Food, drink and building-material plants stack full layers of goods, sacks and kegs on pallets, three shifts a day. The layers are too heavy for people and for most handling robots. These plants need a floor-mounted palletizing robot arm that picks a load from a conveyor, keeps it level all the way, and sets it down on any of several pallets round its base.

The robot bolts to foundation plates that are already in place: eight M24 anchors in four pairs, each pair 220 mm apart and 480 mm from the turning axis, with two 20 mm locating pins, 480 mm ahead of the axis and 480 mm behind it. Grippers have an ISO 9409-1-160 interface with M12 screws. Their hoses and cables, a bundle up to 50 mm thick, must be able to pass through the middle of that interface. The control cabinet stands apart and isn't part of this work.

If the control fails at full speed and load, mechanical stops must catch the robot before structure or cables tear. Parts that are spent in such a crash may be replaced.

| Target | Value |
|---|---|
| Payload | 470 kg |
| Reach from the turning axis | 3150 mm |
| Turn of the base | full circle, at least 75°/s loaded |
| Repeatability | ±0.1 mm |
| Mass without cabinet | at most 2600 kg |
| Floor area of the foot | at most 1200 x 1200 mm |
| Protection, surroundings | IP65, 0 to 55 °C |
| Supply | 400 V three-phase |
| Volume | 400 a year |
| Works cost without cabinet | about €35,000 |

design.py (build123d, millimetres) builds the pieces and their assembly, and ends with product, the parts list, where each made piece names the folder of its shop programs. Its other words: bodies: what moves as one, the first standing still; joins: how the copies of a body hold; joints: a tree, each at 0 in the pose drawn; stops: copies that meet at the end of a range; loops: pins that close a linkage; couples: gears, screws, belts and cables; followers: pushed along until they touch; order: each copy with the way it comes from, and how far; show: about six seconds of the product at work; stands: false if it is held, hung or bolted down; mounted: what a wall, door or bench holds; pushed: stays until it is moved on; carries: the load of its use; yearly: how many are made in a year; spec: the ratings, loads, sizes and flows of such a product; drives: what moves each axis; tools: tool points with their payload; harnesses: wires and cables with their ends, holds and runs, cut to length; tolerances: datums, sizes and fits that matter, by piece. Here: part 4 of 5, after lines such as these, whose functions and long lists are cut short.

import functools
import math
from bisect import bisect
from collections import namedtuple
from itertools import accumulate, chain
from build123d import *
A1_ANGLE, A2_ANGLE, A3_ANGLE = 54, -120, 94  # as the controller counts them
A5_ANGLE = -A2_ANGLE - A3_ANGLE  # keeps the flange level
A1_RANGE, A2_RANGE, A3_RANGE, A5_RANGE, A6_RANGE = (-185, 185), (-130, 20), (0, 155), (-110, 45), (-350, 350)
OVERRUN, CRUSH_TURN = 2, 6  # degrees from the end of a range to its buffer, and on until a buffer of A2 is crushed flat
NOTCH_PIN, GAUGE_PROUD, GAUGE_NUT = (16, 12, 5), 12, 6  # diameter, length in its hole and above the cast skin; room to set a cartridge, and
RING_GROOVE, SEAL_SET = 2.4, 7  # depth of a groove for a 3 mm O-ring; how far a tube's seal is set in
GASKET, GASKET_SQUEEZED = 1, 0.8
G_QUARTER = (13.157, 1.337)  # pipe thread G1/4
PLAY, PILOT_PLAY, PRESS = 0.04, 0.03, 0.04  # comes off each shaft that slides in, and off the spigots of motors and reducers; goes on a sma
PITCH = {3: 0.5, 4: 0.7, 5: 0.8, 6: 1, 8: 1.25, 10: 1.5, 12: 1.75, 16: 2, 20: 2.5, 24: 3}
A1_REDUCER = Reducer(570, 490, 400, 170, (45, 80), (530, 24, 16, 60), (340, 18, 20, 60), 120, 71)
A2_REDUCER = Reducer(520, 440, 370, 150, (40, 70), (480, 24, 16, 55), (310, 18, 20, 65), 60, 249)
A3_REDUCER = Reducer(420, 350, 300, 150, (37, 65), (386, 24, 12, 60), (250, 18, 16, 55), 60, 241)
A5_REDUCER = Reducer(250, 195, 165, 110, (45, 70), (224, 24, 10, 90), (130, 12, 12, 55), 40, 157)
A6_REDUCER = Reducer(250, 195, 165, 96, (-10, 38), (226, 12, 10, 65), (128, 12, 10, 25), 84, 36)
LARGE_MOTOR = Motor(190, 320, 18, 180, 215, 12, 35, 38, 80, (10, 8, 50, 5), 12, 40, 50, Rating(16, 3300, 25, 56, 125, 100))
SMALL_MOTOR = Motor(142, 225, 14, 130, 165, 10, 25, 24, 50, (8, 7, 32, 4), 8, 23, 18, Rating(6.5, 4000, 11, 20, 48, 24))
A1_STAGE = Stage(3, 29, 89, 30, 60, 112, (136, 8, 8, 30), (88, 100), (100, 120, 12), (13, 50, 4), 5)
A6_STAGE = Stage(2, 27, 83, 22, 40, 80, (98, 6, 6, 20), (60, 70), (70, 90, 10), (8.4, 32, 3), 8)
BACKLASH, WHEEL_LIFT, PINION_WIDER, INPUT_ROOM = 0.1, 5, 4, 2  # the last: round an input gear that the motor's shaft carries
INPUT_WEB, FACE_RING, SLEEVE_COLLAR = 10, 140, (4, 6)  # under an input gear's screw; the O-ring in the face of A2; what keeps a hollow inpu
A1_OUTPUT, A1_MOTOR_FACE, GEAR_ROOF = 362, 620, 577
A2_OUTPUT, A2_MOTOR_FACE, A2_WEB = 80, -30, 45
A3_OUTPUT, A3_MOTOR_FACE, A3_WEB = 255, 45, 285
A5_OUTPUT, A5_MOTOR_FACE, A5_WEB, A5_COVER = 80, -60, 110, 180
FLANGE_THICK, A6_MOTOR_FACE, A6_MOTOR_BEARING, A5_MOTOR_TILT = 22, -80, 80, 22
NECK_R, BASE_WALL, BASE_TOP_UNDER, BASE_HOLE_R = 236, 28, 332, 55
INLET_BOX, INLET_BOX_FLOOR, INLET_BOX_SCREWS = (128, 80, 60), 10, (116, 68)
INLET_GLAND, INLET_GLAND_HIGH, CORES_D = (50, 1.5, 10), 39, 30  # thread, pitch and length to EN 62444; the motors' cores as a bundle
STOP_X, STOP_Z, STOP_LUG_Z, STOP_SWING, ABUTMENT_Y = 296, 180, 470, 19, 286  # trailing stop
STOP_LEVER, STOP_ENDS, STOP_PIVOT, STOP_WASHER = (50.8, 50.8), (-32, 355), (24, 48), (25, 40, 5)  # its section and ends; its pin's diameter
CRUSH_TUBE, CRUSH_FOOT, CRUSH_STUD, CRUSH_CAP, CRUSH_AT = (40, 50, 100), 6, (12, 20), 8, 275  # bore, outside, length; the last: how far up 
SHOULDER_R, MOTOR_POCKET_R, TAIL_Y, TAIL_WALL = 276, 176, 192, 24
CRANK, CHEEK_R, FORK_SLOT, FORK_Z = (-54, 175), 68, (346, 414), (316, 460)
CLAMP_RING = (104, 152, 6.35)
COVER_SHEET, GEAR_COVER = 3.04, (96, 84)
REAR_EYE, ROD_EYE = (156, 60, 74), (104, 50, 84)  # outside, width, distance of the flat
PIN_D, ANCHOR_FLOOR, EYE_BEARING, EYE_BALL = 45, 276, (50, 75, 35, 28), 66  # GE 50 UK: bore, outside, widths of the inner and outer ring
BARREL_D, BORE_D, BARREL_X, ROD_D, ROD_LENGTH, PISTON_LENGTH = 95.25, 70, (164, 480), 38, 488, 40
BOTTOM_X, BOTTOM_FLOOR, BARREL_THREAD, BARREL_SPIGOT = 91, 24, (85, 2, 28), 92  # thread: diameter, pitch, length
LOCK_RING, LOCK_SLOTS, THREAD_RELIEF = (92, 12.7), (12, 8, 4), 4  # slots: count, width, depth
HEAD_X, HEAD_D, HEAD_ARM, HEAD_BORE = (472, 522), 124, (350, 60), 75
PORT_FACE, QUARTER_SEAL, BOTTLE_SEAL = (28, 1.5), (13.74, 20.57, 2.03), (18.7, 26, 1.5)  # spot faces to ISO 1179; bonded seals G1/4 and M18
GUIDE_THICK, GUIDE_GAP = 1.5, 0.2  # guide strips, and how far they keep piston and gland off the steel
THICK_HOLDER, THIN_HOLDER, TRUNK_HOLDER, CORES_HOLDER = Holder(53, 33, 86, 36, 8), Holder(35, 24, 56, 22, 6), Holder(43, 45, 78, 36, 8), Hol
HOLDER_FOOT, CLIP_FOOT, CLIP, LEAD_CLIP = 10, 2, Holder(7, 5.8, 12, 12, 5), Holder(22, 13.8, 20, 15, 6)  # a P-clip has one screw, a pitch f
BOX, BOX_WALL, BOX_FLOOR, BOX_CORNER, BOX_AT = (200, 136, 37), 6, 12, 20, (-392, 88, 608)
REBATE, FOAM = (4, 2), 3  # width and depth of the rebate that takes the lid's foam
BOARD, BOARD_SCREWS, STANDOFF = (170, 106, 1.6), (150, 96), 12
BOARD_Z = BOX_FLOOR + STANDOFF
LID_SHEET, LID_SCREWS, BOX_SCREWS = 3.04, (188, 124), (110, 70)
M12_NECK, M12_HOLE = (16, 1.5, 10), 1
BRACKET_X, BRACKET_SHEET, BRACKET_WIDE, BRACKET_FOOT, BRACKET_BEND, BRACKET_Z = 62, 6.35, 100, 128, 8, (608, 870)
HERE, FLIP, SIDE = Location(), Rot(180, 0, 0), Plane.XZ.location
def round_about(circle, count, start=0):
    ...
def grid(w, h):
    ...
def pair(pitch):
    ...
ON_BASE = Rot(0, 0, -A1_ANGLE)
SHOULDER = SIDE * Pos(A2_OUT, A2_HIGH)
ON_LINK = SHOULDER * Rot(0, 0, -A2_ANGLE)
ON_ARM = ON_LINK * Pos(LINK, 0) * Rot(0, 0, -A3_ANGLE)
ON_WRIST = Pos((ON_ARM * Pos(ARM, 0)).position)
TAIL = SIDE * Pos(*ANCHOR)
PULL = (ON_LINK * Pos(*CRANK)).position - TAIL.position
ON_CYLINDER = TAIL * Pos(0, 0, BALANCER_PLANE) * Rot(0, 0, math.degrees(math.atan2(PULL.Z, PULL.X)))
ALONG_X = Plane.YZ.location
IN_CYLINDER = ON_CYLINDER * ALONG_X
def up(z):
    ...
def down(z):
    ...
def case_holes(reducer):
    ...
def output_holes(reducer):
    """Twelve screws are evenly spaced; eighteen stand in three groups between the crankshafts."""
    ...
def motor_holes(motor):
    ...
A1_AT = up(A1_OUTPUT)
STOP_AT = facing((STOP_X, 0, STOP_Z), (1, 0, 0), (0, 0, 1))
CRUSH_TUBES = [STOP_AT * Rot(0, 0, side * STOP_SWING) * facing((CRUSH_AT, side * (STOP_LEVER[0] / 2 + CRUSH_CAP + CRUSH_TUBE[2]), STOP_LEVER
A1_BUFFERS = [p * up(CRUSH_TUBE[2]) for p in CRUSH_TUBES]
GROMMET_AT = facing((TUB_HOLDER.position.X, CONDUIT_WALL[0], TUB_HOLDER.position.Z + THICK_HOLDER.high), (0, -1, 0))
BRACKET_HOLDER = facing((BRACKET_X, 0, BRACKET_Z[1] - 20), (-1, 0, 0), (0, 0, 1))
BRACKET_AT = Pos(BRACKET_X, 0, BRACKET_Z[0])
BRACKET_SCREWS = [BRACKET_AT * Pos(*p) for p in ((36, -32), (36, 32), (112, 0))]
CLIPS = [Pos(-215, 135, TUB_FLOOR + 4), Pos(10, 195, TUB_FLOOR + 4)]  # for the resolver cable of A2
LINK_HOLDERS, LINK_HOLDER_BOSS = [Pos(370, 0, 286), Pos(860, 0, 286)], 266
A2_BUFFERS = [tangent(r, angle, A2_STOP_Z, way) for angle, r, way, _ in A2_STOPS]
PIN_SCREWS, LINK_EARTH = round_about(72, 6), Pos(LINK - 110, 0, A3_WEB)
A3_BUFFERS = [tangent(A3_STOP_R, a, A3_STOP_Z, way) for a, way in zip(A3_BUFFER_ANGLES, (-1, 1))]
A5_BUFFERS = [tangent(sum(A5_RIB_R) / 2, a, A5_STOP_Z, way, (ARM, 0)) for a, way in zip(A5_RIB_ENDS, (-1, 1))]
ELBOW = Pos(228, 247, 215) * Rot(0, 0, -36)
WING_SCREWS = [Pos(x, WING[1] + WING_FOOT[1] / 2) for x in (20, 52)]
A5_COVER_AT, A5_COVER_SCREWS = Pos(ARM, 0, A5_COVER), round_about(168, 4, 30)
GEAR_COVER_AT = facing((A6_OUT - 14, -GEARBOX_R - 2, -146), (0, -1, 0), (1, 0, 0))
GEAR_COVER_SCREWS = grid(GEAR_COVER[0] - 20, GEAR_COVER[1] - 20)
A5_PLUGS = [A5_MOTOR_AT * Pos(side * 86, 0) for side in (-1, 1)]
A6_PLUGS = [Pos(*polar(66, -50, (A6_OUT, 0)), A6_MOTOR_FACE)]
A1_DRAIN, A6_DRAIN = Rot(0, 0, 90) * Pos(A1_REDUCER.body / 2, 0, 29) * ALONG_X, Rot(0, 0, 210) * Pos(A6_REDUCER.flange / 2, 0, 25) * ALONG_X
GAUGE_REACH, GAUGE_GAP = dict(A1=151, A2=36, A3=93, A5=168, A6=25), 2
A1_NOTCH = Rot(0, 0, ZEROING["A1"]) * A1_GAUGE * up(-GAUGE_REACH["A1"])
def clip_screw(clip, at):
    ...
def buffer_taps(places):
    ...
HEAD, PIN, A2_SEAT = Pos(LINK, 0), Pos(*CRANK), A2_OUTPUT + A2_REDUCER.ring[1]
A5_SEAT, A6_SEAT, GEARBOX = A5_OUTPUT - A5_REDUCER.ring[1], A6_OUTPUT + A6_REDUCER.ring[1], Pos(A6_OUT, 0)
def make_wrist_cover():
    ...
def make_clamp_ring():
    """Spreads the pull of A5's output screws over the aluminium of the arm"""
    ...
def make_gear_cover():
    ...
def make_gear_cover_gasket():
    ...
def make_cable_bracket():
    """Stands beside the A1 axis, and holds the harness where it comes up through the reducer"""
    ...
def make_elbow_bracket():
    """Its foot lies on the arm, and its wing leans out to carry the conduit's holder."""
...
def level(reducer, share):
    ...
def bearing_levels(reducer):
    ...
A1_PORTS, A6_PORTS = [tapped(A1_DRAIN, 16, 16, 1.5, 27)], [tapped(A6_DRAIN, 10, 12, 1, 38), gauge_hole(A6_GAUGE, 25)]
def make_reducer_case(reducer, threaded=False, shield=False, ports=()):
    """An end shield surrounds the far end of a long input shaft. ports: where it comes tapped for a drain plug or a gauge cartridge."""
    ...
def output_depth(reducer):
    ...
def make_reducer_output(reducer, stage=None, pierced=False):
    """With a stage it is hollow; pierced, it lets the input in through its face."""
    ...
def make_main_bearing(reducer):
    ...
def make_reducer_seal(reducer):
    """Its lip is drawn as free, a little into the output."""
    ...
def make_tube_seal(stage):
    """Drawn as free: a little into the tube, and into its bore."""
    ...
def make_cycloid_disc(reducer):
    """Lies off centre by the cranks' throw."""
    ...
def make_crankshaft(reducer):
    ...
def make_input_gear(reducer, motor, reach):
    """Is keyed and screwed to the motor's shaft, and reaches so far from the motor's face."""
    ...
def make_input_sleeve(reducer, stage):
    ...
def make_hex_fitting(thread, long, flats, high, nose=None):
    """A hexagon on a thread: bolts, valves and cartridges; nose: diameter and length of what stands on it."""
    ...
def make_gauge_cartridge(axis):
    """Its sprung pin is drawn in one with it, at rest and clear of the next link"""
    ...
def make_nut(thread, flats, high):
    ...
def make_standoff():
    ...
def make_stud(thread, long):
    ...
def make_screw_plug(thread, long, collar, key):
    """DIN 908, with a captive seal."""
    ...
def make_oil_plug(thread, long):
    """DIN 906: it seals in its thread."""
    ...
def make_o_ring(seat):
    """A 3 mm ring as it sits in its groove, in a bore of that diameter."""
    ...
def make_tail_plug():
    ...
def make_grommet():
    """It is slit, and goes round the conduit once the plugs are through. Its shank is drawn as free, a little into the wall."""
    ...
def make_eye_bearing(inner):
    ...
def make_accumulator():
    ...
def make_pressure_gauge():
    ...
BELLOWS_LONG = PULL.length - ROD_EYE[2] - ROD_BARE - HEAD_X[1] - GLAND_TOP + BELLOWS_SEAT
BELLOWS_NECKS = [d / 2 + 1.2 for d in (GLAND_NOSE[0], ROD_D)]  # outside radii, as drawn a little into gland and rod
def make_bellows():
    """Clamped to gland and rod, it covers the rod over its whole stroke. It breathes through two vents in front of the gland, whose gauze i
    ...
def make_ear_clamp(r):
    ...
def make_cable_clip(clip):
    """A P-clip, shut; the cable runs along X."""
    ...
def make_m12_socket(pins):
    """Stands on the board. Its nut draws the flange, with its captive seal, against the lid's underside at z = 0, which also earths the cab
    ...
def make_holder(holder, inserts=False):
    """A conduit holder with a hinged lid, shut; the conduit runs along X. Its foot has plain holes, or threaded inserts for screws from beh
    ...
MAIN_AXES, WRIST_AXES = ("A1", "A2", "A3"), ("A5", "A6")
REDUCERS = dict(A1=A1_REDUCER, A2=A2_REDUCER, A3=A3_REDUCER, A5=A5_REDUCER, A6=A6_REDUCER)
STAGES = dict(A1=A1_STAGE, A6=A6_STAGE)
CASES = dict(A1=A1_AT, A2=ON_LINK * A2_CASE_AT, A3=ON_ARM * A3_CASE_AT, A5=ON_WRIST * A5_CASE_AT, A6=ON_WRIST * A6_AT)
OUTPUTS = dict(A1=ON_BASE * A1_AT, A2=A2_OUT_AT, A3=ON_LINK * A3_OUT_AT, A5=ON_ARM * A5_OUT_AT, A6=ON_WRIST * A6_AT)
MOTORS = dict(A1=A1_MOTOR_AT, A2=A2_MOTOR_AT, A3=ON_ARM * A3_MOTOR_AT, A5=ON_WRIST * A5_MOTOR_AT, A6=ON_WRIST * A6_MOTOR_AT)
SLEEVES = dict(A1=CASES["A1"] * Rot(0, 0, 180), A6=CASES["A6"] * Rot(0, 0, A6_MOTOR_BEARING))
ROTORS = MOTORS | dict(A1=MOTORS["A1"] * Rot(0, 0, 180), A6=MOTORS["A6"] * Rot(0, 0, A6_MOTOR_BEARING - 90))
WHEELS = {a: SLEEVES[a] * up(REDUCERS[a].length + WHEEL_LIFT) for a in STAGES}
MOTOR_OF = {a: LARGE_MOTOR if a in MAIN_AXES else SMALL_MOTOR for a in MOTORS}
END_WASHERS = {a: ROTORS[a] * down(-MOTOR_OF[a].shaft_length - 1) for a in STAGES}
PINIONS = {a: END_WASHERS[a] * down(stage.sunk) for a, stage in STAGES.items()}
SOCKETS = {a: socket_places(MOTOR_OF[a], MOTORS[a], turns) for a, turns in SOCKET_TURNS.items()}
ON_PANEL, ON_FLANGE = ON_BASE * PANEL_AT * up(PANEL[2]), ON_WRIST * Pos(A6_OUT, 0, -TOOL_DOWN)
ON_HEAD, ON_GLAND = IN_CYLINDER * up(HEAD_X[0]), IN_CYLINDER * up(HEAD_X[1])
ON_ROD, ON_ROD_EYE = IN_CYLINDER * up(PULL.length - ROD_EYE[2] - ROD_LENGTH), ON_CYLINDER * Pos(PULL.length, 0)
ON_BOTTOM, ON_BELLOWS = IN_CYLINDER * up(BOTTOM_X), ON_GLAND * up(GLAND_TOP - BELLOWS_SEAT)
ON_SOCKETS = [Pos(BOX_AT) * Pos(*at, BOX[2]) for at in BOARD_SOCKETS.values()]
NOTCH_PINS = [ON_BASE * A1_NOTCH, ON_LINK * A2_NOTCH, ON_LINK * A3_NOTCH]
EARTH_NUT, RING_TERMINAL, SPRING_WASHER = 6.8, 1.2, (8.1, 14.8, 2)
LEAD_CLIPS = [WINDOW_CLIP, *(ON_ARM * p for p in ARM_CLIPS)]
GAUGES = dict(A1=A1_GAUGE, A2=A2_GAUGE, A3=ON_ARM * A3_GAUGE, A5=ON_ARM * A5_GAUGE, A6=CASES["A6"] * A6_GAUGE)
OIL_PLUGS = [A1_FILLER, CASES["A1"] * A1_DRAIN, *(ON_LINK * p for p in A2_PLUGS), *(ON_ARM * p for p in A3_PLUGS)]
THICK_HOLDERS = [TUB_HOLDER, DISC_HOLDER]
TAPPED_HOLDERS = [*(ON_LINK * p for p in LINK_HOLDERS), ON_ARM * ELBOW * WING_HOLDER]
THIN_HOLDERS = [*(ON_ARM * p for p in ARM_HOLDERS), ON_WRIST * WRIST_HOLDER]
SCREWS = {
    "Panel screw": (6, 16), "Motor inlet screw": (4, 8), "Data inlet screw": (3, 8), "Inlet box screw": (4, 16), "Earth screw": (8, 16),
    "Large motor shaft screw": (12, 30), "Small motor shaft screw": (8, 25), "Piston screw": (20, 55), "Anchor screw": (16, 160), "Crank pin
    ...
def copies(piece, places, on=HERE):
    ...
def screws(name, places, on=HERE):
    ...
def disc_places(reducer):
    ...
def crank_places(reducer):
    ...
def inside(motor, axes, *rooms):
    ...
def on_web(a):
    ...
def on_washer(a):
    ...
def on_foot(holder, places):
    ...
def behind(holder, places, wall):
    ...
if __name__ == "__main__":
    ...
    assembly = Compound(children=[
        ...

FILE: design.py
        OUTPUTS["A1"] * make_reducer_output(A1_REDUCER, A1_STAGE),  # A1 reducer output-1
        *copies(make_main_bearing(A1_REDUCER), map(up, bearing_levels(A1_REDUCER)), CASES["A1"]),  # A1 main bearing
        CASES["A1"] * up(12) * make_reducer_seal(A1_REDUCER),  # A1 output seal-1
        CASES["A1"] * up(A1_REDUCER.ring[1] + 8) * make_o_ring(A1_REDUCER.body),  # A1 case O-ring-1
        *copies(make_cycloid_disc(A1_REDUCER), disc_places(A1_REDUCER), OUTPUTS["A1"]),  # A1 cycloid disc
        *copies(make_crankshaft(A1_REDUCER), crank_places(A1_REDUCER), OUTPUTS["A1"]),  # A1 crankshaft
        SLEEVES["A1"] * make_input_sleeve(A1_REDUCER, A1_STAGE),  # A1 reducer input-1
        WHEELS["A1"] * make_a1_centre_gear(),  # A1 centre gear-1
        *screws("A1 gear screw", wheel_screws(A1_STAGE), WHEELS["A1"]),  # A1 gear screw
        PINIONS["A1"] * make_a1_pinion(),  # A1 pinion-1
        END_WASHERS["A1"] * make_ring(*A1_STAGE.washer),  # A1 pinion washer-1
        up(A1_MOTOR_FACE) * make_a1_centre_tube(),  # A1 centre tube-1
        OUTPUTS["A1"] * up(SEAL_SET) * make_tube_seal(A1_STAGE),  # A1 tube seal-1
        *screws("A1 case screw", [p * down(A1_REDUCER.ring[0]) for p in case_holes(A1_REDUCER)], CASES["A1"]),  # A1 case screw
        *screws("A1 output screw", [p * down(BASE_TOP_UNDER - A1_OUTPUT) for p in output_holes(A1_REDUCER)], OUTPUTS["A1"]),  # A1 output screw

        CASES["A2"] * make_reducer_case(A2_REDUCER, shield=True),  # A2 reducer case-1
        OUTPUTS["A2"] * make_reducer_output(A2_REDUCER, pierced=True),  # A2 reducer output-1
        *copies(make_main_bearing(A2_REDUCER), map(up, bearing_levels(A2_REDUCER)), CASES["A2"]),  # A2 main bearing
        CASES["A2"] * up(12) * make_reducer_seal(A2_REDUCER),  # A2 output seal-1
        CASES["A2"] * up(A2_REDUCER.ring[1] + 8) * make_o_ring(A2_REDUCER.body),  # A2 case O-ring-1
        OUTPUTS["A2"] * up(RING_GROOVE / 2) * make_o_ring(FACE_RING),  # A2 face O-ring-1
        *copies(make_cycloid_disc(A2_REDUCER), disc_places(A2_REDUCER), OUTPUTS["A2"]),  # A2 cycloid disc
        *copies(make_crankshaft(A2_REDUCER), crank_places(A2_REDUCER), OUTPUTS["A2"]),  # A2 crankshaft
        ROTORS["A2"] * make_input_gear(A2_REDUCER, LARGE_MOTOR, A2_OUTPUT - A2_MOTOR_FACE + A2_REDUCER.length),  # A2 reducer input-1
        *screws("A2 case screw", [p * down(A2_REDUCER.ring[0]) for p in case_holes(A2_REDUCER)], CASES["A2"]),  # A2 case screw
        *screws("A2 output screw", [p * down(A2_WEB - A2_OUTPUT) for p in output_holes(A2_REDUCER)], OUTPUTS["A2"]),  # A2 output screw

        CASES["A3"] * make_reducer_case(A3_REDUCER),  # A3 reducer case-1
        OUTPUTS["A3"] * make_reducer_output(A3_REDUCER),  # A3 reducer output-1
        *copies(make_main_bearing(A3_REDUCER), map(up, bearing_levels(A3_REDUCER)), CASES["A3"]),  # A3 main bearing
        CASES["A3"] * up(12) * make_reducer_seal(A3_REDUCER),  # A3 output seal-1
        CASES["A3"] * up(A3_REDUCER.ring[1] + 8) * make_o_ring(A3_REDUCER.body),  # A3 case O-ring-1
        *copies(make_cycloid_disc(A3_REDUCER), disc_places(A3_REDUCER), OUTPUTS["A3"]),  # A3 cycloid disc
        *copies(make_crankshaft(A3_REDUCER), crank_places(A3_REDUCER), OUTPUTS["A3"]),  # A3 crankshaft
        ROTORS["A3"] * make_input_gear(A3_REDUCER, LARGE_MOTOR, A3_OUTPUT - A3_MOTOR_FACE - level(A3_REDUCER, 0.6)),  # A3 reducer input-1
        *screws("A3 case screw", [p * down(A3_REDUCER.ring[0]) for p in case_holes(A3_REDUCER)], CASES["A3"]),  # A3 case screw
        *screws("A3 output screw", [p * down(A3_OUTPUT - A3_WEB) for p in output_holes(A3_REDUCER)], OUTPUTS["A3"]),  # A3 output screw

        CASES["A5"] * make_reducer_case(A5_REDUCER, threaded=True),  # A5 reducer case-1
        OUTPUTS["A5"] * make_reducer_output(A5_REDUCER),  # A5 reducer output-1
        *copies(make_main_bearing(A5_REDUCER), map(up, bearing_levels(A5_REDUCER)), CASES["A5"]),  # A5 main bearing
        CASES["A5"] * up(12) * make_reducer_seal(A5_REDUCER),  # A5 output seal-1
        CASES["A5"] * up(A5_REDUCER.ring[1] + 8) * make_o_ring(A5_REDUCER.body),  # A5 case O-ring-1
        *copies(make_cycloid_disc(A5_REDUCER), disc_places(A5_REDUCER), OUTPUTS["A5"]),  # A5 cycloid disc
        *copies(make_crankshaft(A5_REDUCER), crank_places(A5_REDUCER), OUTPUTS["A5"]),  # A5 crankshaft
        ROTORS["A5"] * make_input_gear(A5_REDUCER, SMALL_MOTOR, A5_OUTPUT - A5_MOTOR_FACE - level(A5_REDUCER, 0.56)),  # A5 reducer input-1
        *screws("A5 case screw", [p * up(A5_OUTPUT - A5_MOTOR_FACE) for p in case_holes(A5_REDUCER)], CASES["A5"]),  # A5 case screw
        OUTPUTS["A5"] * down(A5_OUTPUT - A5_WEB) * make_clamp_ring(),  # Clamp ring-1
        *screws("A5 output screw", [p * down(A5_OUTPUT - A5_WEB - CLAMP_RING[2]) for p in output_holes(A5_REDUCER)], OUTPUTS["A5"]),  # A5 output screw

        CASES["A6"] * make_reducer_case(A6_REDUCER, ports=A6_PORTS),  # A6 reducer case-1
        OUTPUTS["A6"] * make_reducer_output(A6_REDUCER, A6_STAGE),  # A6 reducer output-1
        *copies(make_main_bearing(A6_REDUCER), map(up, bearing_levels(A6_REDUCER)), CASES["A6"]),  # A6 main bearing
        CASES["A6"] * up(12) * make_reducer_seal(A6_REDUCER),  # A6 output seal-1
        CASES["A6"] * up(A6_REDUCER.ring[1] + 8) * make_o_ring(A6_REDUCER.body),  # A6 case O-ring-1
        *copies(make_cycloid_disc(A6_REDUCER), disc_places(A6_REDUCER), OUTPUTS["A6"]),  # A6 cycloid disc
        *copies(make_crankshaft(A6_REDUCER), crank_places(A6_REDUCER), OUTPUTS["A6"]),  # A6 crankshaft
        SLEEVES["A6"] * make_input_sleeve(A6_REDUCER, A6_STAGE),  # A6 reducer input-1
        WHEELS["A6"] * make_a6_centre_gear(),  # A6 centre gear-1
        *screws("A6 gear screw", wheel_screws(A6_STAGE), WHEELS["A6"]),  # A6 gear screw
        PINIONS["A6"] * make_a6_pinion(),  # A6 pinion-1
        END_WASHERS["A6"] * make_ring(*A6_STAGE.washer),  # A6 pinion washer-1
        ON_WRIST * GEARBOX * up(A6_MOTOR_FACE) * make_a6_centre_tube(),  # A6 centre tube-1
        OUTPUTS["A6"] * up(SEAL_SET) * make_tube_seal(A6_STAGE),  # A6 tube seal-1
        *screws("A6 case screw", [p * down(A6_REDUCER.ring[0]) for p in case_holes(A6_REDUCER)], CASES["A6"]),  # A6 case screw
        *screws("A6 output screw", FLANGE_SCREWS, ON_FLANGE),  # A6 output screw

        *copies(make_motor_housing(LARGE_MOTOR), [MOTORS[a] for a in MAIN_AXES]),  # Large motor housing
        *copies(make_motor_rotor(LARGE_MOTOR), [ROTORS[a] for a in MAIN_AXES]),  # Large motor rotor
        *copies(make_motor_insert(LARGE_MOTOR, "stator"), inside(LARGE_MOTOR, MAIN_AXES, "stator")),  # Large motor stator
        *copies(make_motor_insert(LARGE_MOTOR, "brake"), inside(LARGE_MOTOR, MAIN_AXES, "brake")),  # Large motor brake
        *copies(make_motor_insert(LARGE_MOTOR, "resolver"), inside(LARGE_MOTOR, MAIN_AXES, "resolver")),  # Large motor resolver
        *copies(make_motor_insert(LARGE_MOTOR, "front"), inside(LARGE_MOTOR, MAIN_AXES, "front", "rear")),  # Large motor bearing
        *copies(make_shaft_seal(LARGE_MOTOR), inside(LARGE_MOTOR, MAIN_AXES, "seal")),  # Large motor shaft seal
        *copies(make_o_ring(LARGE_MOTOR.pilot), [MOTORS[a] * up(-5) for a in MAIN_AXES]),  # Large motor O-ring
        *copies(make_angled_socket(LARGE_MOTOR.power_plug), [SOCKETS[a][0] for a in MAIN_AXES]),  # Large motor power socket
        *copies(make_angled_socket(23), [SOCKETS[a][1] for a in MAIN_AXES]),  # Large motor signal socket
        *copies(make_key(LARGE_MOTOR), [ROTORS[a] * key_place(LARGE_MOTOR) for a in MAIN_AXES]),  # Large motor key
        *screws("Large motor shaft screw", [on_washer("A1"), on_web("A2"), on_web("A3")]),  # Large motor shaft screw
        *screws("Large motor screw", [MOTORS[a] * p * up(LARGE_MOTOR.plate) for a in MAIN_AXES for p in motor_holes(LARGE_MOTOR)]),  # Large motor screw

        *copies(make_motor_housing(SMALL_MOTOR), [MOTORS[a] for a in WRIST_AXES]),  # Small motor housing
        *copies(make_motor_rotor(SMALL_MOTOR), [ROTORS[a] for a in WRIST_AXES]),  # Small motor rotor
        *copies(make_motor_insert(SMALL_MOTOR, "stator"), inside(SMALL_MOTOR, WRIST_AXES, "stator")),  # Small motor stator
        *copies(make_motor_insert(SMALL_MOTOR, "brake"), inside(SMALL_MOTOR, WRIST_AXES, "brake")),  # Small motor brake
        *copies(make_motor_insert(SMALL_MOTOR, "resolver"), inside(SMALL_MOTOR, WRIST_AXES, "resolver")),  # Small motor resolver
        *copies(make_motor_insert(SMALL_MOTOR, "front"), inside(SMALL_MOTOR, WRIST_AXES, "front", "rear")),  # Small motor bearing
        *copies(make_shaft_seal(SMALL_MOTOR), inside(SMALL_MOTOR, WRIST_AXES, "seal")),  # Small motor shaft seal
        *copies(make_o_ring(SMALL_MOTOR.pilot), [MOTORS[a] * up(-5) for a in WRIST_AXES]),  # Small motor O-ring
        *copies(make_angled_socket(SMALL_MOTOR.power_plug), [SOCKETS[a][0] for a in WRIST_AXES]),  # Small motor power socket
        *copies(make_angled_socket(23), [SOCKETS[a][1] for a in WRIST_AXES]),  # Small motor signal socket
        *copies(make_key(SMALL_MOTOR), [ROTORS[a] * key_place(SMALL_MOTOR) for a in WRIST_AXES]),  # Small motor key
        *screws("Small motor shaft screw", [on_web("A5"), on_washer("A6")]),  # Small motor shaft screw
        *screws("Small motor screw", [MOTORS[a] * p * up(SMALL_MOTOR.plate) for a in WRIST_AXES for p in motor_holes(SMALL_MOTOR)]),  # Small motor screw

        ON_CYLINDER * make_rear_eye(),  # Rear eye-1
        IN_CYLINDER * up(REAR_EYE[2]) * make_lock_ring(),  # Lock ring-1
        ON_BOTTOM * make_cylinder_bottom(),  # Cylinder bottom-1
        ON_BOTTOM * BREATHER_TAP.at * make_hex_fitting(G_QUARTER[0], 10, 17, 8, (26, 20)),  # Breather-1
        IN_CYLINDER * up(BARREL_X[0] + BARREL_THREAD[2]) * make_cylinder_barrel(),  # Cylinder barrel-1
        ON_HEAD * make_cylinder_head(),  # Cylinder head-1
        ON_GLAND * make_gland(),  # Gland-1
        *screws("Gland screw", [hole.at for hole in gland_holes()], ON_GLAND),  # Gland screw
        ON_GLAND * up(sum(GLAND_RING_GROOVE[1:]) / 2) * make_o_ring(HEAD_BORE),  # Gland O-ring-1
        ON_GLAND * up(ROD_SEAL_GROOVE[1] + 1) * make_ring(ROD_D - 0.8, ROD_SEAL_GROOVE[0] + 0.4, 7),  # Rod seal-1
        ON_GLAND * up(ROD_GUIDE_GROOVE[1]) * make_ring(ROD_D + PLAY, ROD_GUIDE_GROOVE[0], 24.8),  # Rod guide strip-1
        ON_GLAND * up(WIPER_GROOVE[1]) * make_ring(ROD_D - 0.8, WIPER_GROOVE[0] + 0.4, 4.5),  # Rod wiper-1
        ON_BELLOWS * make_bellows(),  # Bellows-1
        ON_BELLOWS * up(6) * make_ear_clamp(BELLOWS_NECKS[0]),  # Gland ear clamp-1
        ON_BELLOWS * up(BELLOWS_LONG - 9) * make_ear_clamp(BELLOWS_NECKS[1]),  # Rod ear clamp-1
        *copies(make_ring(*BOTTLE_SEAL), BOTTLE_PORTS, ON_HEAD),  # Accumulator seal
        *copies(make_accumulator(), [p * up(BOTTLE_SEAL[2]) for p in BOTTLE_PORTS], ON_HEAD),  # Accumulator
        *copies(make_ring(*QUARTER_SEAL), QUARTER_PORTS, ON_HEAD),  # Port seal
        ON_HEAD * GAUGE_PORT * up(QUARTER_SEAL[2]) * make_pressure_gauge(),  # Pressure gauge-1
        ON_HEAD * VALVE_PORT * up(QUARTER_SEAL[2]) * make_hex_fitting(G_QUARTER[0], 12, 22, 9, (16, 28)),  # Filling valve-1
        ON_HEAD * BURST_PORT * up(QUARTER_SEAL[2]) * make_hex_fitting(G_QUARTER[0], 12, 22, 16),  # Burst disc-1
        *copies(make_screw_plug(16, 12, 21, 8), GALLERY_ENDS, ON_HEAD),  # Gallery plug
        ON_ROD * make_piston_rod(),  # Piston rod-1
        ON_ROD * up(-PISTON_WEB) * make_piston(),  # Piston-1
        ON_ROD * up(PISTON_GROOVE[1] - PISTON_WEB) * make_ring(PISTON_GROOVE[0] - 0.4, BORE_D + 0.8, 7),  # Piston seal-1
        ON_ROD * up(PISTON_GUIDE_GROOVE[1] - PISTON_WEB) * make_ring(PISTON_GUIDE_GROOVE[0], BORE_D - PLAY, 9.7),  # Piston guide strip-1
        ON_ROD * up(sum(SOCKET_GROOVE[1:]) / 2 - PISTON_WEB) * make_o_ring(SOCKET_GROOVE[0]),  # Piston O-ring-1
        *screws("Piston screw", [down(-PISTON_WEB)], ON_ROD),  # Piston screw
        ON_ROD * up(ROD_LENGTH + 26) * make_stud(24, 60),  # Rod stud-1
        ON_ROD_EYE * make_rod_eye(),  # Rod eye-1
        *copies(make_eye_bearing(inner=False), [ON_CYLINDER, ON_ROD_EYE]),  # Eye bearing outer ring
        *copies(make_eye_bearing(inner=True), [ON_CYLINDER, ON_ROD_EYE]),  # Eye bearing inner ring
        *copies(make_bearing_spacer(), [eye * side * up(EYE_BEARING[2] / 2) for eye in (ON_CYLINDER, ON_ROD_EYE) for side in (FLIP, HERE)]),  # Bearing spacer
        TAIL * up(ANCHOR_PIN_SEAT) * make_anchor_pin(),  # Anchor pin-1
        *screws("Anchor screw", [up(ANCHOR_PIN_SEAT - ANCHOR_SUNK)], TAIL),  # Anchor screw
        ON_LINK * PIN * up(FORK_Z[1]) * make_crank_pin(),  # Crank pin-1
        *screws("Crank pin screw", PIN_SCREWS, ON_LINK * PIN * up(FORK_Z[1] + 7)),  # Crank pin screw
        TAIL * down(-TAIL_Y - 8) * make_tail_plug(),  # Tail plug-1

        *copies(make_main_buffer(), [ON_LINK * p for p in A2_BUFFERS] + [ON_ARM * p for p in A3_BUFFERS]),  # Main buffer
        *copies(make_wrist_buffer(), A5_BUFFERS, ON_ARM),  # Wrist buffer
        *copies(make_oil_plug(16, 10), OIL_PLUGS),  # Oil plug
        CASES["A6"] * A6_DRAIN * make_oil_plug(10, 8),  # A6 drain plug-1
        *copies(make_screw_plug(10, 8, 14, 5), A5_PLUGS + A6_PLUGS, ON_WRIST),  # Wrist oil plug
        GAUGES["A1"] * make_gauge_cartridge("A1"),  # A1 gauge cartridge-1
        GAUGES["A2"] * make_gauge_cartridge("A2"),  # A2 gauge cartridge-1

        GAUGES["A3"] * make_gauge_cartridge("A3"),  # A3 gauge cartridge-1
        GAUGES["A5"] * make_gauge_cartridge("A5"),  # A5 gauge cartridge-1
        GAUGES["A6"] * make_gauge_cartridge("A6"),  # A6 gauge cartridge-1
        *copies(make_nut(12, 18, GAUGE_NUT), [GAUGES[a] for a in MAIN_AXES]),  # Gauge nut
        *copies(make_notch_pin(), NOTCH_PINS),  # Notch pin
        ON_ARM * A5_COVER_AT * make_wrist_cover(),  # Wrist cover-1
        *screws("Wrist cover screw", A5_COVER_SCREWS, ON_ARM * A5_COVER_AT * up(COVER_SHEET)),  # Wrist cover screw
        ON_WRIST * GEAR_COVER_AT * make_gear_cover_gasket(),  # Gear cover gasket-1
        ON_WRIST * GEAR_COVER_AT * up(GASKET_SQUEEZED) * make_gear_cover(),  # Gear cover-1
        *screws("Gear cover screw", GEAR_COVER_SCREWS, ON_WRIST * GEAR_COVER_AT * up(GASKET_SQUEEZED + COVER_SHEET)),  # Gear cover screw

        Pos(BOX_AT) * make_resolver_box(),  # Resolver box-1
        *copies(make_ring(6.2, 10, 1), grid(*BOX_SCREWS), Pos(BOX_AT) * up(BOX_FLOOR)),  # Sealing ring
        *screws("Box screw", grid(*BOX_SCREWS), Pos(BOX_AT) * up(BOX_FLOOR + 1)),  # Box screw
        *copies(make_standoff(), grid(*BOARD_SCREWS), Pos(BOX_AT) * up(BOX_FLOOR)),  # Standoff
        Pos(BOX_AT) * up(BOARD_Z) * make_resolver_board(),  # Resolver board-1
        ON_SOCKETS[0] * make_m12_socket(4),  # Data socket-1
        *copies(make_m12_socket(8), ON_SOCKETS[1:]),  # Resolver socket
        *copies(make_nut(M12_NECK[0], 19, 2.8), [p * up(LID_SHEET) for p in ON_SOCKETS]),  # Socket nut
        *screws("Board screw", grid(*BOARD_SCREWS), Pos(BOX_AT) * up(BOARD_Z + BOARD[2])),  # Board screw
        Pos(BOX_AT) * up(BOX[2] - REBATE[1]) * make_lid_gasket(),  # Lid gasket-1
        Pos(BOX_AT) * up(BOX[2]) * make_resolver_box_lid(),  # Resolver box lid-1
        *screws("Lid screw", grid(*LID_SCREWS), Pos(BOX_AT) * up(BOX[2] + LID_SHEET)),  # Lid screw
        BRACKET_AT * make_cable_bracket(),  # Cable bracket-1
        *screws("Bracket foot screw", [p * up(BRACKET_SHEET) for p in BRACKET_SCREWS]),  # Bracket foot screw
        *screws("Bracket screw", behind(TRUNK_HOLDER, [BRACKET_HOLDER], BRACKET_SHEET) + behind(THICK_HOLDER, TAPPED_HOLDERS[2:], BRACKET_SHEET)),  # Bracket screw
        ON_ARM * ELBOW * make_elbow_bracket(),  # Elbow bracket-1
        *screws("Elbow screw", WING_SCREWS, ON_ARM * ELBOW * up(BRACKET_SHEET)),  # Elbow screw
        BRACKET_HOLDER * make_holder(TRUNK_HOLDER, inserts=True),  # Harness clamp-1
        GROMMET_AT * make_grommet(),  # Conduit grommet-1
        *copies(make_holder(THICK_HOLDER), THICK_HOLDERS),  # Conduit holder
        *screws("Conduit holder screw", on_foot(THICK_HOLDER, THICK_HOLDERS)),  # Conduit holder screw
        *copies(make_holder(THICK_HOLDER, inserts=True), TAPPED_HOLDERS),  # Tapped conduit holder
        *screws("Inner holder screw", behind(THICK_HOLDER, TAPPED_HOLDERS[:2], LINK_HOLDERS[0].position.Z - LINK_HOLDER_BOSS)),  # Inner holder screw
        *copies(make_holder(THIN_HOLDER), THIN_HOLDERS),  # Wrist conduit holder
        *screws("Wrist holder screw", on_foot(THIN_HOLDER, THIN_HOLDERS)),  # Wrist holder screw
        *copies(make_cable_clip(CLIP), CLIPS),  # Cable clip
        *screws("Clip screw", [clip_screw(CLIP, p) * up(CLIP_FOOT) for p in CLIPS]),  # Clip screw
        *copies(make_cable_clip(LEAD_CLIP), LEAD_CLIPS),  # Lead clip
        *screws("Lead clip screw", [clip_screw(LEAD_CLIP, p) * up(CLIP_FOOT) for p in LEAD_CLIPS]),  # Lead clip screw
    ])


# ================================================================ product
def n(name, first=1, last=None):
    """The copies of a piece: n("Pin", 3) the first three, n("Pin", 3, 5) the third to the fifth."""
    return [f"{name}-{k}" for k in (range(1, first + 1) if last is None else range(first, last + 1))]


def ones(*names):
    return [f"{name}-1" for name in names]


def spot(place, *xyz):
    return [round(v, 4) for v in (place * Pos(*xyz or (0, 0, 0))).position]


def way(place, *xyz):
    return [round(v, 6) for v in (place * Pos(*xyz or (0, 0, 1))).position - place.position]


def thread(male, d, start, end, pitch=None):
    return {"male": male, "d": d, "pitch": pitch or PITCH[d], "from": start, "to": end}


def stud(d, long, pitch=None):
    return [thread(True, d, [0, 0, 0], [0, 0, -long], pitch)]


def taps(d, places, z0, z1, pitch=None):
    return [thread(False, d, spot(p, 0, 0, z0), spot(p, 0, 0, z1), pitch) for p in places]


def bought(name, material, finish, grams, **more):
    return {"bought": name, "material": material, "finish": finish, "grams": round(grams, 1), **more}


# The 42CrMo4 is bought quenched and tempered, and machined so. The ductile iron is EN-GJS-500-7, and the arm's A356 is aged to T6.
ORANGE, BLACK, STEEL, ALLOY, NBR, NYLON = "#f2690d paint", "black paint", "steel C45", "alloy steel 42CrMo4", "rubber NBR", "PA6-GF30"
MADE = {
    ("ductile iron", ORANGE): ["Base", "Rotating column", "Link arm", "Swing frame"], ("aluminium A356", ORANGE): ["Arm"],
    ("mild steel S235", BLACK): ["Front drum", "Rear drum", "Cable tray", "Elbow bracket"],
    ("mild steel S235", "zinc steel"): ["Connector panel", "Cable bracket", "Wrist cover", "Gear cover", "Crush tube"],
    (ALLOY, "steel"): ["A1 pinion", "A6 pinion", "A1 centre gear", "A6 centre gear"],
    (STEEL, "blackened steel"): ["A1 centre tube", "A6 centre tube", "Bearing spacer", "Lock ring"], (STEEL, "zinc steel"): ["Clamp ring"],
    (ALLOY, "zinc steel"): ["Trailing stop"], ("stainless steel 303", "stainless steel"): ["Notch pin"],
    (ALLOY, "nickel"): ["Tool flange", "Anchor pin"], (ALLOY, "blackened steel"): ["Crank pin", "Rod eye", "Stop pivot"], (ALLOY, "chrome"): ["Piston rod"],
    (STEEL, "#707c8a paint"): ["Rear eye"], ("structural steel S355", BLACK): ["Cylinder bottom", "Cylinder barrel", "Cylinder head"],
    ("cast iron", "blackened steel"): ["Gland"], ("cast iron", "cast iron"): ["Piston"], (NBR, "black rubber"): ["Gear cover gasket", "Inlet box gasket"], ("foam", "black rubber"): ["Lid gasket"],
    ("aluminium 6061-T6", "aluminium"): ["Resolver box", "Inlet box"], ("aluminium 5052-H32", "aluminium"): ["Resolver box lid"], ("FR4", "green"): ["Resolver board"],
    ("PA6", "#f0ece0 plastic"): ["Main buffer", "Wrist buffer"]}


def rated_torque(motor):
    """What a motor gives without end at its rated speed, in N m."""
    return motor.rating.kw * 30000 / math.pi / motor.rating.rpm


def motor_pieces(size, motor):
    end, (kw, rpm, amps, stall, peak, brake) = -motor.shaft_length, motor.rating
    name = (f"AC servomotor {kw} kW 400 V {amps} A {rpm} rpm, {rated_torque(motor):.1f} N m rated, {stall} N m at stall, {peak} N m peak, "
            f"with resolver and 24 V brake {brake} N m, flange FF{motor.circle}, oil-tight with FKM shaft seal")
    parts = {"housing": ("aluminium A380", "#1c1c1e paint", 0.2), "rotor": (STEEL, "steel", 0.24), "stator": ("electrical steel M400-50A", "copper", 0.4),
             "brake": (STEEL, "blackened steel", 0.11), "resolver": (STEEL, "brass", 0.01), "bearing": ("bearing steel 100Cr6", "steel", 0.014), "shaft seal": ("rubber FKM", "brown rubber", 0.0005),
             "O-ring": (NBR, "black rubber", 0.0002), "power socket": ("zinc", "#1c1c1e paint", 0.007), "signal socket": ("zinc", "#1c1c1e paint", 0.004), "key": (STEEL, "steel", 0.0008)}
    out = {f"{size} motor {part}": bought(name, material, finish, 1000 * motor.kg * share) for part, (material, finish, share) in parts.items()}
    out[f"{size} motor rotor"]["threads"] = taps(motor.end_thread, [HERE], end, end + 28)
    return out


# case, output, each main bearing, cycloid disc and crankshaft, input, seal, O-ring
REDUCER_KG = dict(A1=(60, 77, 5.5, 18.5, 3.2, 4.1, 0.25, 0.013), A2=(44, 62, 4, 14, 3, 4.9, 0.2, 0.012), A3=(24, 42, 2.4, 8.6, 1.8, 1.7, 0.12, 0.009),
                  A5=(7, 9.2, 0.5, 1.85, 0.35, 0.42, 0.04, 0.005), A6=(9.8, 6, 0.45, 1.3, 0.17, 1.25, 0.04, 0.005))


def reducer_pieces(a):
    r = REDUCERS[a]
    name = f"{'hollow ' * (a in STAGES)}two-stage cycloidal reducer {r.flange} x {r.length}, ratio {r.ratio}, with angular-contact main bearings"
    parts = {"reducer case": (ALLOY, "blackened steel" if a in ("A1", "A2") else ORANGE), "reducer output": (ALLOY, "steel"), "main bearing": ("bearing steel 100Cr6", "chrome"),
             "cycloid disc": ("bearing steel 100Cr6", "blackened steel"), "crankshaft": (ALLOY, "steel"), "reducer input": (ALLOY, "steel"),
             "output seal": ("rubber FKM", "brown rubber"), "case O-ring": (NBR, "black rubber")}
    out = {f"{a} {part}": bought(name, material, finish, 1000 * kg) for (part, (material, finish)), kg in zip(parts.items(), REDUCER_KG[a])}
    out[f"{a} reducer output"]["threads"] = taps(r.out_screws[2], output_holes(r), 0, output_depth(r))
    if a == "A5":
        out["A5 reducer case"]["threads"] = taps(r.case_screws[2], case_holes(r), *r.ring[::-1])
    if a in STAGES:
        out[f"{a} reducer input"]["threads"] = taps(STAGES[a].screws[2], round_about(*STAGES[a].screws[:2]), r.length + WHEEL_LIFT, level(r, 0.93))
        out[f"{a} tube seal"] = bought("radial lip seal, shaft {}, bore {}, {} wide".format(*STAGES[a].seal), NBR, "black rubber", 50)
    return out


PIECES = {
    **{name: {"folder": name.lower().replace(" ", "_"), "material": material, "finish": finish} for (material, finish), names in MADE.items() for name in names},
    **{name: {"bought": f"ISO4762 M{size}x{long}"} for name, (size, long) in SCREWS.items()},
    **motor_pieces("Large", LARGE_MOTOR), **motor_pieces("Small", SMALL_MOTOR), **{name: piece for a in REDUCERS for name, piece in reducer_pieces(a).items()},
    "Floor bolt": bought("hexagon-head foundation anchor, size 24", ALLOY, "zinc steel", 270), "Long floor bolt": bought("hexagon-head foundation anchor, size 24, long", ALLOY, "zinc steel", 375),
    "Drum washer": bought("large or penny washer ISO7093 M6, 18 x 1.6, zinc steel", "steel DC01", "zinc steel", 2.8),
    "Earth washer": bought("spring lock washer M8, DIN 127 B, {} x {} x {}".format(*SPRING_WASHER), "spring steel", "zinc steel", 1.6), "Floor washer": {"bought": "ISO7089 M24", "finish": "blackened steel"},
    "Drum screw": {"bought": "ISO7380 M6x12", "finish": "zinc steel"}, "Tray screw": {"bought": "ISO7380 M6x12"}, "Tray clamp screw": {"bought": "ISO7380 M6x12"}, "Rod stud": {"bought": "ROD M24x60"},
    "Earth stud": {"bought": "ROD M8x40"}, "Earth nut": {"bought": "ISO4032 M8"}, "Sealing ring": bought("flat sealing ring DIN 7603 6 x 10 x 1, copper, for M6", "copper", "copper", 0.4),
    "Friction washer": bought("rubber washer {} x {} x {}".format(*STOP_WASHER), NBR, "black rubber", 5),
    "A1 pinion washer": bought("shaft end washer 13 x 50 x 4", STEEL, "blackened steel", 57), "A6 pinion washer": bought("shaft end washer 8.4 x 32 x 3", STEEL, "blackened steel", 18),
    "Standoff": bought(f"hexagon standoff M3 x {STANDOFF}, male and female", "brass C360", "nickel", 3, threads=stud(3, 6) + taps(3, [HERE], STANDOFF, STANDOFF - 8)),
    "Motor inlet": bought("heavy-duty bulkhead connector 24B, IP65, 20 power contacts 40 A 690 V and 10 brake contacts", "aluminium A380", "grey paint", 420),
    "Inlet gland": bought("brass EMC barrier cable gland M50 x 1.5, cable 27 to 35 mm, IP68, with O-ring", "brass C360", "nickel", 345, threads=stud(INLET_GLAND[0], INLET_GLAND[2], INLET_GLAND[1])),
    "Data inlet": bought("M23 flange socket with cable gland, IP67, 9 poles", "zinc", "nickel", 90),
    **{name: bought(f"circular connector M12 A, {pins} pins, {gender}, screened, rear mount with board pins, IP67, 30 V, 2 A", "brass C360", "nickel", 20,
                    threads=[thread(True, M12_NECK[0], [0, 0, 0], [0, 0, M12_NECK[2]], M12_NECK[1])]) for name, pins, gender in (("Data socket", 4, "male"), ("Resolver socket", 8, "female"))},
    "Socket nut": bought("hex lock nut M16x1.5, 19 across flats, 2.8 high", "brass C360", "nickel", 2.8, threads=taps(M12_NECK[0], [HERE], 0, 2.8, M12_NECK[1])),
    "Cable clip": bought("moulded loop clamp for 7 mm cable, hole 5.5", "PA6", "black plastic", 1.3),
    "Lead clip": bought("moulded loop clamp for 22 mm cable, hole 6.6", "PA6", "black plastic", 4.5),
    "Conduit grommet": bought("slit rubber grommet for hole 96, bore 60, with bead", NBR, "black rubber", 400),
    "A1 buffer": bought("polyurethane push-in buffer 50 x 8, shank 40", "TPU", "#f0ece0 plastic", 31),
    "A6 drain plug": bought("magnetic taper plug DIN906 M10x1, hexagon socket 5", "mild steel S235", "zinc steel", 4, threads=stud(10, 8, 1)),
    "Oil plug": bought("magnetic taper plug DIN906 M16x1.5, hexagon socket 8", "mild steel S235", "zinc steel", 13, threads=stud(16, 10, 1.5)),
    "Gallery plug": bought("screw plug DIN908 M16x1.5 with captive seal, steel, hexagon socket 8", "mild steel S235", "zinc steel", 22, threads=stud(16, 12, 1.5)),
    "Wrist oil plug": bought("screw plug DIN908 M10x1 with captive seal, steel, hexagon socket 5", "mild steel S235", "zinc steel", 7, threads=stud(10, 8, 1)),
    **{f"{a} gauge cartridge": bought(f"zeroing gauge cartridge M12x1 with cap, {reach - GAUGE_GAP} long, 6 stroke", "stainless steel 303", "stainless steel", 30 + 0.6 * reach,
                                      threads=[thread(True, 12, [0, 0, GAUGE_PROUD * (a in MAIN_AXES)], [0, 0, -12], 1)]) for a, reach in GAUGE_REACH.items()},
    "Gauge nut": {"bought": "ISO4035 M12x1"},
    "Tail plug": bought("rubber hole plug 60 with bead, flange 82", NBR, "black rubber", 100),
    "Eye bearing outer ring": bought("maintenance-free spherical plain bearing GE 50 UK-2RS", "bearing steel 100Cr6", "steel", 275),
    "Eye bearing inner ring": bought("maintenance-free spherical plain bearing GE 50 UK-2RS", "bearing steel 100Cr6", "steel", 275),
    "Gland O-ring": {"bought": "ORING 69.6x3"}, "Piston O-ring": {"bought": "ORING 37.4x3"}, "A2 face O-ring": {"bought": "ORING 134.6x3"},
    "Rod seal": bought("hydraulic rod seal 38 x 48 x 7, polyurethane u-cup, 400 bar", "TPU", "blue plastic", 6),
    "Piston seal": bought("hydraulic piston seal 70 x 60 x 7, polyurethane u-cup, 400 bar", "TPU", "blue plastic", 9),
    "Rod wiper": bought("rod wiper 38 x 46 x 4.5, polyurethane", "TPU", "blue plastic", 3),
    **{f"{name} guide strip": bought(f"bronze-filled PTFE guide strip {wide} x {GUIDE_THICK}, cut from the roll", "PTFE", "brown plastic", grams, flexible=True) for name, wide, grams in (("Rod", 25, 14), ("Piston", 9.7, 10))},
    "Bellows": bought("rod bellows 60 to 38, 100 to 390 long, with two gauze vents", NBR, "black rubber", 150),
    "Gland ear clamp": bought("ear clamp 62 x 7", "stainless steel 304", "stainless steel", 9), "Rod ear clamp": bought("ear clamp 40 x 7", "stainless steel 304", "stainless steel", 6),
    "Breather": bought("breather filter R1/4, 10 micron, with splash cap and thread sealant", "brass C360", "blackened steel", 45, threads=stud(G_QUARTER[0], 10, G_QUARTER[1])),
    "Port seal": bought("bonded seal G 1/4, {} x {} x {}, nitrile, 400 bar".format(*QUARTER_SEAL), "steel DC01", "zinc steel", 2.1),
    "Accumulator seal": bought("bonded seal M18, {} x {} x {}, nitrile, 400 bar".format(*BOTTLE_SEAL), "steel DC01", "zinc steel", 2.5),
    "Accumulator": bought("hydraulic accumulator 3.2 l, nitrogen, 330 bar, port M18x1.5", ALLOY, BLACK, 8000, threads=stud(18, 13, 1.5)),
    "Pressure gauge": bought("back-entry pressure gauge 63, 0 to 400 bar, G1/4", "stainless steel 304", "white paint", 210, threads=stud(G_QUARTER[0], 12, G_QUARTER[1])),
    "Filling valve": bought("filling and test coupling G1/4, 400 bar", STEEL, "zinc steel", 70, threads=stud(G_QUARTER[0], 12, G_QUARTER[1])),
    "Burst disc": bought("burst disc plug G1/4, 330 bar", "stainless steel 303", "stainless steel", 45, threads=stud(G_QUARTER[0], 12, G_QUARTER[1])),
    "Harness clamp": bought("hinged harness clamp 43, M8 inserts", NYLON, "black plastic", 150, threads=taps(8, pair(TRUNK_HOLDER.pitch), 0, HOLDER_FOOT)),
    "Tray clamp": bought("hinged harness clamp 32, M6 inserts", NYLON, "black plastic", 70, threads=taps(6, pair(CORES_HOLDER.pitch), 0, HOLDER_FOOT)),
    "Conduit holder": bought("hinged conduit holder 53", NYLON, "black plastic", 150),
    "Tapped conduit holder": bought("hinged conduit holder 53, M8 inserts", NYLON, "black plastic", 160, threads=taps(8, pair(THICK_HOLDER.pitch), 0, HOLDER_FOOT)),
    "Wrist conduit holder": bought("hinged conduit holder 35", "aluminium 6061-T6", "aluminium", 95)}
for painted in ("A3 output screw", "A5 case screw", "A6 case screw", "Inner holder screw"):  # painted over once they are in
    PIECES[painted]["finish"] = ORANGE
for bright in ("Large motor screw", "Small motor screw", "Crank pin screw", "Anchor screw"):
    PIECES[bright]["finish"] = "zinc steel"
for strong in ("Rod stud", "Piston screw", "Gland screw", "Anchor screw", *(f"{a} {side} screw" for a in REDUCERS for side in ("case", "output"))):
    PIECES[strong]["bought"] += " class 12.9"
PIECES["Anchor screw"]["bought"] += " zinc flake"  # ISO 10683: plating would embrittle this class
for locked in ("Large motor shaft screw", "Small motor shaft screw", "A1 gear screw", "A6 gear screw", "Piston screw", "Rod stud", "Anchor screw", "Crank pin screw", "Bracket screw",
               "Bracket foot screw", "Tray clamp screw", "Lead clip screw", "Elbow screw", "Conduit holder screw", "Inner holder screw", "Wrist holder screw", "Gear cover screw", "Wrist cover screw", "Clip screw", "A3 case screw", "A5 output screw"):
    PIECES[locked]["bought"] += " with thread lock"
for name, (d, pitch, long) in {"Cylinder barrel": BARREL_THREAD, **dict.fromkeys(("Crush tube", "Main buffer", "Wrist buffer"), (CRUSH_STUD[0], None, CRUSH_STUD[1]))}.items():
    PIECES[name]["threads"] = [thread(True, d, [0, 0, -THREAD_RELIEF], [0, 0, -long], pitch)]
PIECES["Cylinder bottom"]["threads"] = [thread(True, STUD, [0, 0, -2 * NECK_FILLET], [0, 0, -STUD_LONG], STUD_PITCH), *taps(BARREL_THREAD[0], [HERE], BOTTOM_LONG, BOTTOM_RELIEF[2], BARREL_THREAD[1])]
PIECES["Rear eye"]["threads"] = taps(STUD, [ALONG_X], REAR_EYE[2], EYE_RELIEF[2], STUD_PITCH)
PIECES["Lock ring"]["threads"] = taps(STUD, [HERE], LOCK_RING[1], 0, STUD_PITCH)
PIECES["Inlet box"]["threads"] = taps(INLET_GLAND[0], [HERE], 0, INLET_BOX_FLOOR, INLET_GLAND[1])
for name, holes in {"A1 reducer case": A1_PORTS, "A6 reducer case": A6_PORTS, "Base": buffer_taps(CRUSH_TUBES), "Link arm": buffer_taps(A2_BUFFERS), "Arm": buffer_taps(A3_BUFFERS + A5_BUFFERS)}.items():
    PIECES[name]["threads"] = [entry for hole in holes for entry in taps(hole.tap, [hole.at], 0, -hole.tap_depth, hole.pitch)]


# ---------------------------------------------------------------- bodies and joints
def motor_copy(a, part):
    size, axes = ("Large", MAIN_AXES) if a in MAIN_AXES else ("Small", WRIST_AXES)
    each, k = {"bearing": 2, "screw": 4}.get(part, 1), axes.index(a)
    return n(f"{size} motor {part}", each * k + 1, each * k + each)


def motor_fixed(a):
    return [c for part in ("housing", "stator", "brake", "resolver", "bearing", "shaft seal", "O-ring", "power socket", "signal socket") for c in motor_copy(a, part)]


def motor_turning(a):
    return motor_copy(a, "rotor") + motor_copy(a, "key")


def on_shaft(a):
    return (ones(f"{a} pinion", f"{a} pinion washer") if a in STAGES else ones(f"{a} reducer input")) + motor_copy(a, "shaft screw")


def case_parts(a):
    return ones(f"{a} reducer case", f"{a} output seal", f"{a} case O-ring") + n(f"{a} main bearing", 2)


def output_parts(a):
    return ones(f"{a} reducer output") + n(f"{a} cycloid disc", 2) + n(f"{a} crankshaft", 3)


def case_screws(a):
    return n(f"{a} case screw", REDUCERS[a].case_screws[1])


def output_screws(a):
    return n(f"{a} output screw", REDUCERS[a].out_screws[1])


def motor_side(a):
    return case_parts(a) + case_screws(a) + motor_fixed(a) + motor_copy(a, "screw") + ones(f"{a} centre tube") * (a in STAGES)


def output_side(a):
    return output_parts(a) + output_screws(a) + ones(f"{a} tube seal") * (a in STAGES)


BODIES = {
    "base": ones("Base") + output_side("A1"),
    "trailing stop": ones("Trailing stop"),
    "column": ones("Rotating column", "Tail plug", "Anchor pin", "Anchor screw", "Eye bearing inner ring", "Resolver box", "Resolver board", "Resolver box lid", "Cable bracket", "Data socket")
    + n("Bearing spacer", 2) + n("Resolver socket", 5) + n("Socket nut", 6) + n("Gauge nut", 2) + n("Cable clip", 2) + n("Clip screw", 2)
    + motor_side("A1") + output_side("A2") + motor_fixed("A2") + motor_copy("A2", "screw") + ones("A2 face O-ring", "A1 gauge cartridge", "A2 gauge cartridge", "Lid gasket")
    + n("Oil plug", 2) + n("Sealing ring", 4) + n("Box screw", 4) + n("Standoff", 4) + n("Board screw", 4) + n("Lid screw", 4)
    + ones("Harness clamp", "Conduit grommet", "Lead clip", "Lead clip screw") + n("Earth screw", 2, 3) + n("Earth washer", 2, 3)
    + n("Bracket foot screw", 3) + n("Bracket screw", 2) + n("Conduit holder", 2) + n("Conduit holder screw", 4),
    "link arm": ones("Link arm", "Crank pin", "Earth screw", "Earth washer") + case_parts("A2") + case_screws("A2") + output_side("A3") + n("Crank pin screw", 6) + n("Bearing spacer", 3, 4) + n("Main buffer", 2)
    + ["Eye bearing inner ring-2"] + n("Notch pin", 2, 3) + n("Oil plug", 3, 4) + n("Tapped conduit holder", 2) + n("Inner holder screw", 4),
    "arm": ones("Arm", "Clamp ring", "Wrist cover", "A3 gauge cartridge", "A5 gauge cartridge") + motor_side("A3") + output_side("A5") + n("Wrist cover screw", 4) + n("Main buffer", 3, 4) + n("Wrist buffer", 2) + n("Oil plug", 5, 6)
    + ["Gauge nut-3", "Elbow bracket-1", "Tapped conduit holder-3"] + n("Elbow screw", 2) + n("Bracket screw", 3, 4) + n("Lead clip", 2, 3) + n("Lead clip screw", 2, 3) + n("Wrist conduit holder", 2) + n("Wrist holder screw", 4),
    "swing frame": ones("Swing frame", "Gear cover", "Gear cover gasket") + motor_side("A5") + motor_side("A6") + n("Gear cover screw", 4) + n("Wrist oil plug", 3)
    + ["A6 drain plug-1", "A6 gauge cartridge-1", "Wrist conduit holder-3"] + n("Wrist holder screw", 5, 6),
    "flange": ones("Tool flange") + output_side("A6"),
    "cylinder": ones("Cylinder barrel", "Rear eye", "Cylinder bottom", "Cylinder head", "Gland", "Gland O-ring", "Rod seal", "Bellows", "Pressure gauge", "Filling valve", "Burst disc",
                     "Eye bearing outer ring", "Lock ring", "Breather", "Rod guide strip", "Rod wiper", "Gland ear clamp")
    + n("Gland screw", 6) + n("Accumulator", 2) + n("Accumulator seal", 2) + n("Port seal", 3) + n("Gallery plug", 2),
    "piston rod": ones("Piston rod", "Piston", "Piston seal", "Piston O-ring", "Piston guide strip", "Piston screw", "Rod stud", "Rod eye", "Rod ear clamp") + ["Eye bearing outer ring-2"],
    **{f"{a} rotor": motor_turning(a) + on_shaft(a) for a in MOTORS},
    **{f"{a} gear": ones(f"{a} reducer input", f"{a} centre gear") + n(f"{a} gear screw", STAGES[a].screws[1]) for a in STAGES}}


def hinge(name, on, moves, place, axis, limits=None, now=0):
    return {"name": name, "type": "hinge", "on": on, "moves": moves, "at": spot(place), "axis": axis} | ({"range": [v - now for v in limits]} if limits else {})


def eye_to_eye(a2):
    return (SHOULDER * Rot(0, 0, -a2) * PIN).position - TAIL.position


def span(values):
    return [math.floor(min(values)), math.ceil(max(values))]


LEFT, RIGHT, UP, DOWN = [0, 1, 0], [0, -1, 0], [0, 0, 1], [0, 0, -1]
CARRIES_MOTOR = dict(A1="column", A2="column", A3="arm", A5="swing frame", A6="swing frame")
PULLS = [eye_to_eye(a2) for a2 in range(A2_RANGE[0] - OVERRUN, A2_RANGE[1] + OVERRUN + CRUSH_TURN + 1)]  # at the last, the piston's seal has 7 mm of bore left
STROKE = span([pull.length - PULL.length for pull in PULLS])
SWING = span([math.degrees(math.atan2(PULL.Z, PULL.X) - math.atan2(pull.Z, pull.X)) for pull in PULLS])
# These ranges are the controller's, and the stops are met just beyond them; A6 has none. A1's crush tubes take its whole energy.
# A2 and A3 crush a buffer between two cast buttresses, which then carry 120 to 150 MPa at their roots. A5 crushes one between a rib and a lug, which carries about 180.
JOINTS = [
    hinge("A1", "base", "column", A1_AT, UP, A1_RANGE, A1_ANGLE), hinge("A2", "column", "link arm", CASES["A2"], LEFT, A2_RANGE, A2_ANGLE),
    hinge("A3", "link arm", "arm", CASES["A3"], LEFT, A3_RANGE, A3_ANGLE), hinge("A5", "arm", "swing frame", CASES["A5"], LEFT, A5_RANGE, A5_ANGLE),
    hinge("A6", "swing frame", "flange", CASES["A6"], UP, A6_RANGE),
    *[hinge(f"{a} gear", CARRIES_MOTOR[a], f"{a} gear", WHEELS[a], UP) for a in STAGES],
    *[hinge(f"{a} rotor", CARRIES_MOTOR[a], f"{a} rotor", MOTORS[a], way(MOTORS[a])) for a in MOTORS],
    hinge("balancer pivot", "column", "cylinder", ON_CYLINDER, LEFT, SWING),
    {"name": "balancer stroke", "type": "slide", "on": "cylinder", "moves": "piston rod", "at": spot(ON_BELLOWS, 0, 0, BELLOWS_LONG / 2), "axis": way(IN_CYLINDER), "range": STROKE, "flexes": "Bellows-1"},
    hinge("trailing stop", "base", "trailing stop", ON_BASE * STOP_AT, way(ON_BASE * STOP_AT), (-STOP_SWING, STOP_SWING))]


def ratio(a):
    return REDUCERS[a].ratio * (STAGES[a].wheel / STAGES[a].pinion if a in STAGES else 1)


# Where the case turns and the output stands (all but A6), the input runs against the joint.
COUPLES = [{"follows": f"{a} gear" if a in STAGES else f"{a} rotor", "drive": a, "ratio": r.ratio * (1 if a == "A6" else -1),
            "between": ones(f"{a} reducer input", "A2 reducer case" if a == "A2" else f"{a} reducer output"), "unit": True} for a, r in REDUCERS.items()]
COUPLES += [{"follows": f"{a} rotor", "drive": f"{a} gear", "ratio": -s.wheel / s.pinion, "between": ones(f"{a} pinion", f"{a} centre gear")} for a, s in STAGES.items()]
PAYLOAD, OIL_BAR, EFFICIENCY = 470, 240, 0.85
SPEEDS = dict(A1=84, A2=78, A3=73, A5=151, A6=177)
DRIVES = [{"joint": a, "by": motor_copy(a, "stator") + motor_copy(a, "rotor"), "rated": round(rated_torque(MOTOR_OF[a]) * ratio(a) * EFFICIENCY, -1),
           "peak": round(MOTOR_OF[a].rating.peak * ratio(a) * EFFICIENCY, -1), "speed": SPEEDS[a], "brake": True} for a in MOTORS]


# ---------------------------------------------------------------- order of assembly
def put(what, source=None, travel=100):
    what = [what] if isinstance(what, str) else what
    return {"put": what, "from": source, "travel": travel} if source else {"put": what}


def each(names, places, travel=60, on=HERE):
    """One step for each copy, which comes along the Z of its place."""
    return [put(name, way(on * place), travel) for name, place in zip(names, places)]


def group(name, *steps):
    return {"group": name, "steps": list(steps)}


def reducer_unit(a):
    return case_parts(a) + output_parts(a) + ones(f"{a} reducer input") * (a in STAGES)


def geared_reducer(a):
    return group(f"{a} reducer", put(reducer_unit(a)), put(f"{a} tube seal-1", DOWN, 40), put(f"{a} centre gear-1", UP, 40), put(n(f"{a} gear screw", STAGES[a].screws[1]), UP, 50))


def fit_motor(a, travel):
    back = way(MOTORS[a])
    return [group(f"{a} motor", put(motor_fixed(a) + motor_turning(a)), *[put(part, way(MOTORS[a] * FLIP), 260) for part in on_shaft(a)]),
            put(f"@{a} motor", back, travel), put(motor_copy(a, "screw"), back, 330)]


FORWARD, REARWARD, OUT_OF_PANEL = way(IN_CYLINDER), way(IN_CYLINDER * FLIP), way(ON_PANEL)
M12_SOCKETS, ANCHORS = ones("Data socket") + n("Resolver socket", 5), n("Floor bolt", 4) + n("Long floor bolt", 4)
ORDER = [
    # The base is on a stand, so that A1's output screws and the tray go in from below.
    put("Base-1"),
    *each(n("Crush tube", 2) + n("A1 buffer", 2) + ones("Notch pin"), CRUSH_TUBES + A1_BUFFERS + [A1_NOTCH], 30, ON_BASE),
    *each(ones("Trailing stop", "Friction washer", "Stop pivot"), [STOP_AT] * 3, 120, ON_BASE),
    # A1
    geared_reducer("A1"),
    group("column", put("Rotating column-1"), put("A1 centre tube-1", UP, 700), put("@A1 reducer", DOWN, 260), put(case_screws("A1"), DOWN, 130)),
    put("@column", UP, 300), put(output_screws("A1"), DOWN, 250), *fit_motor("A1", 600),
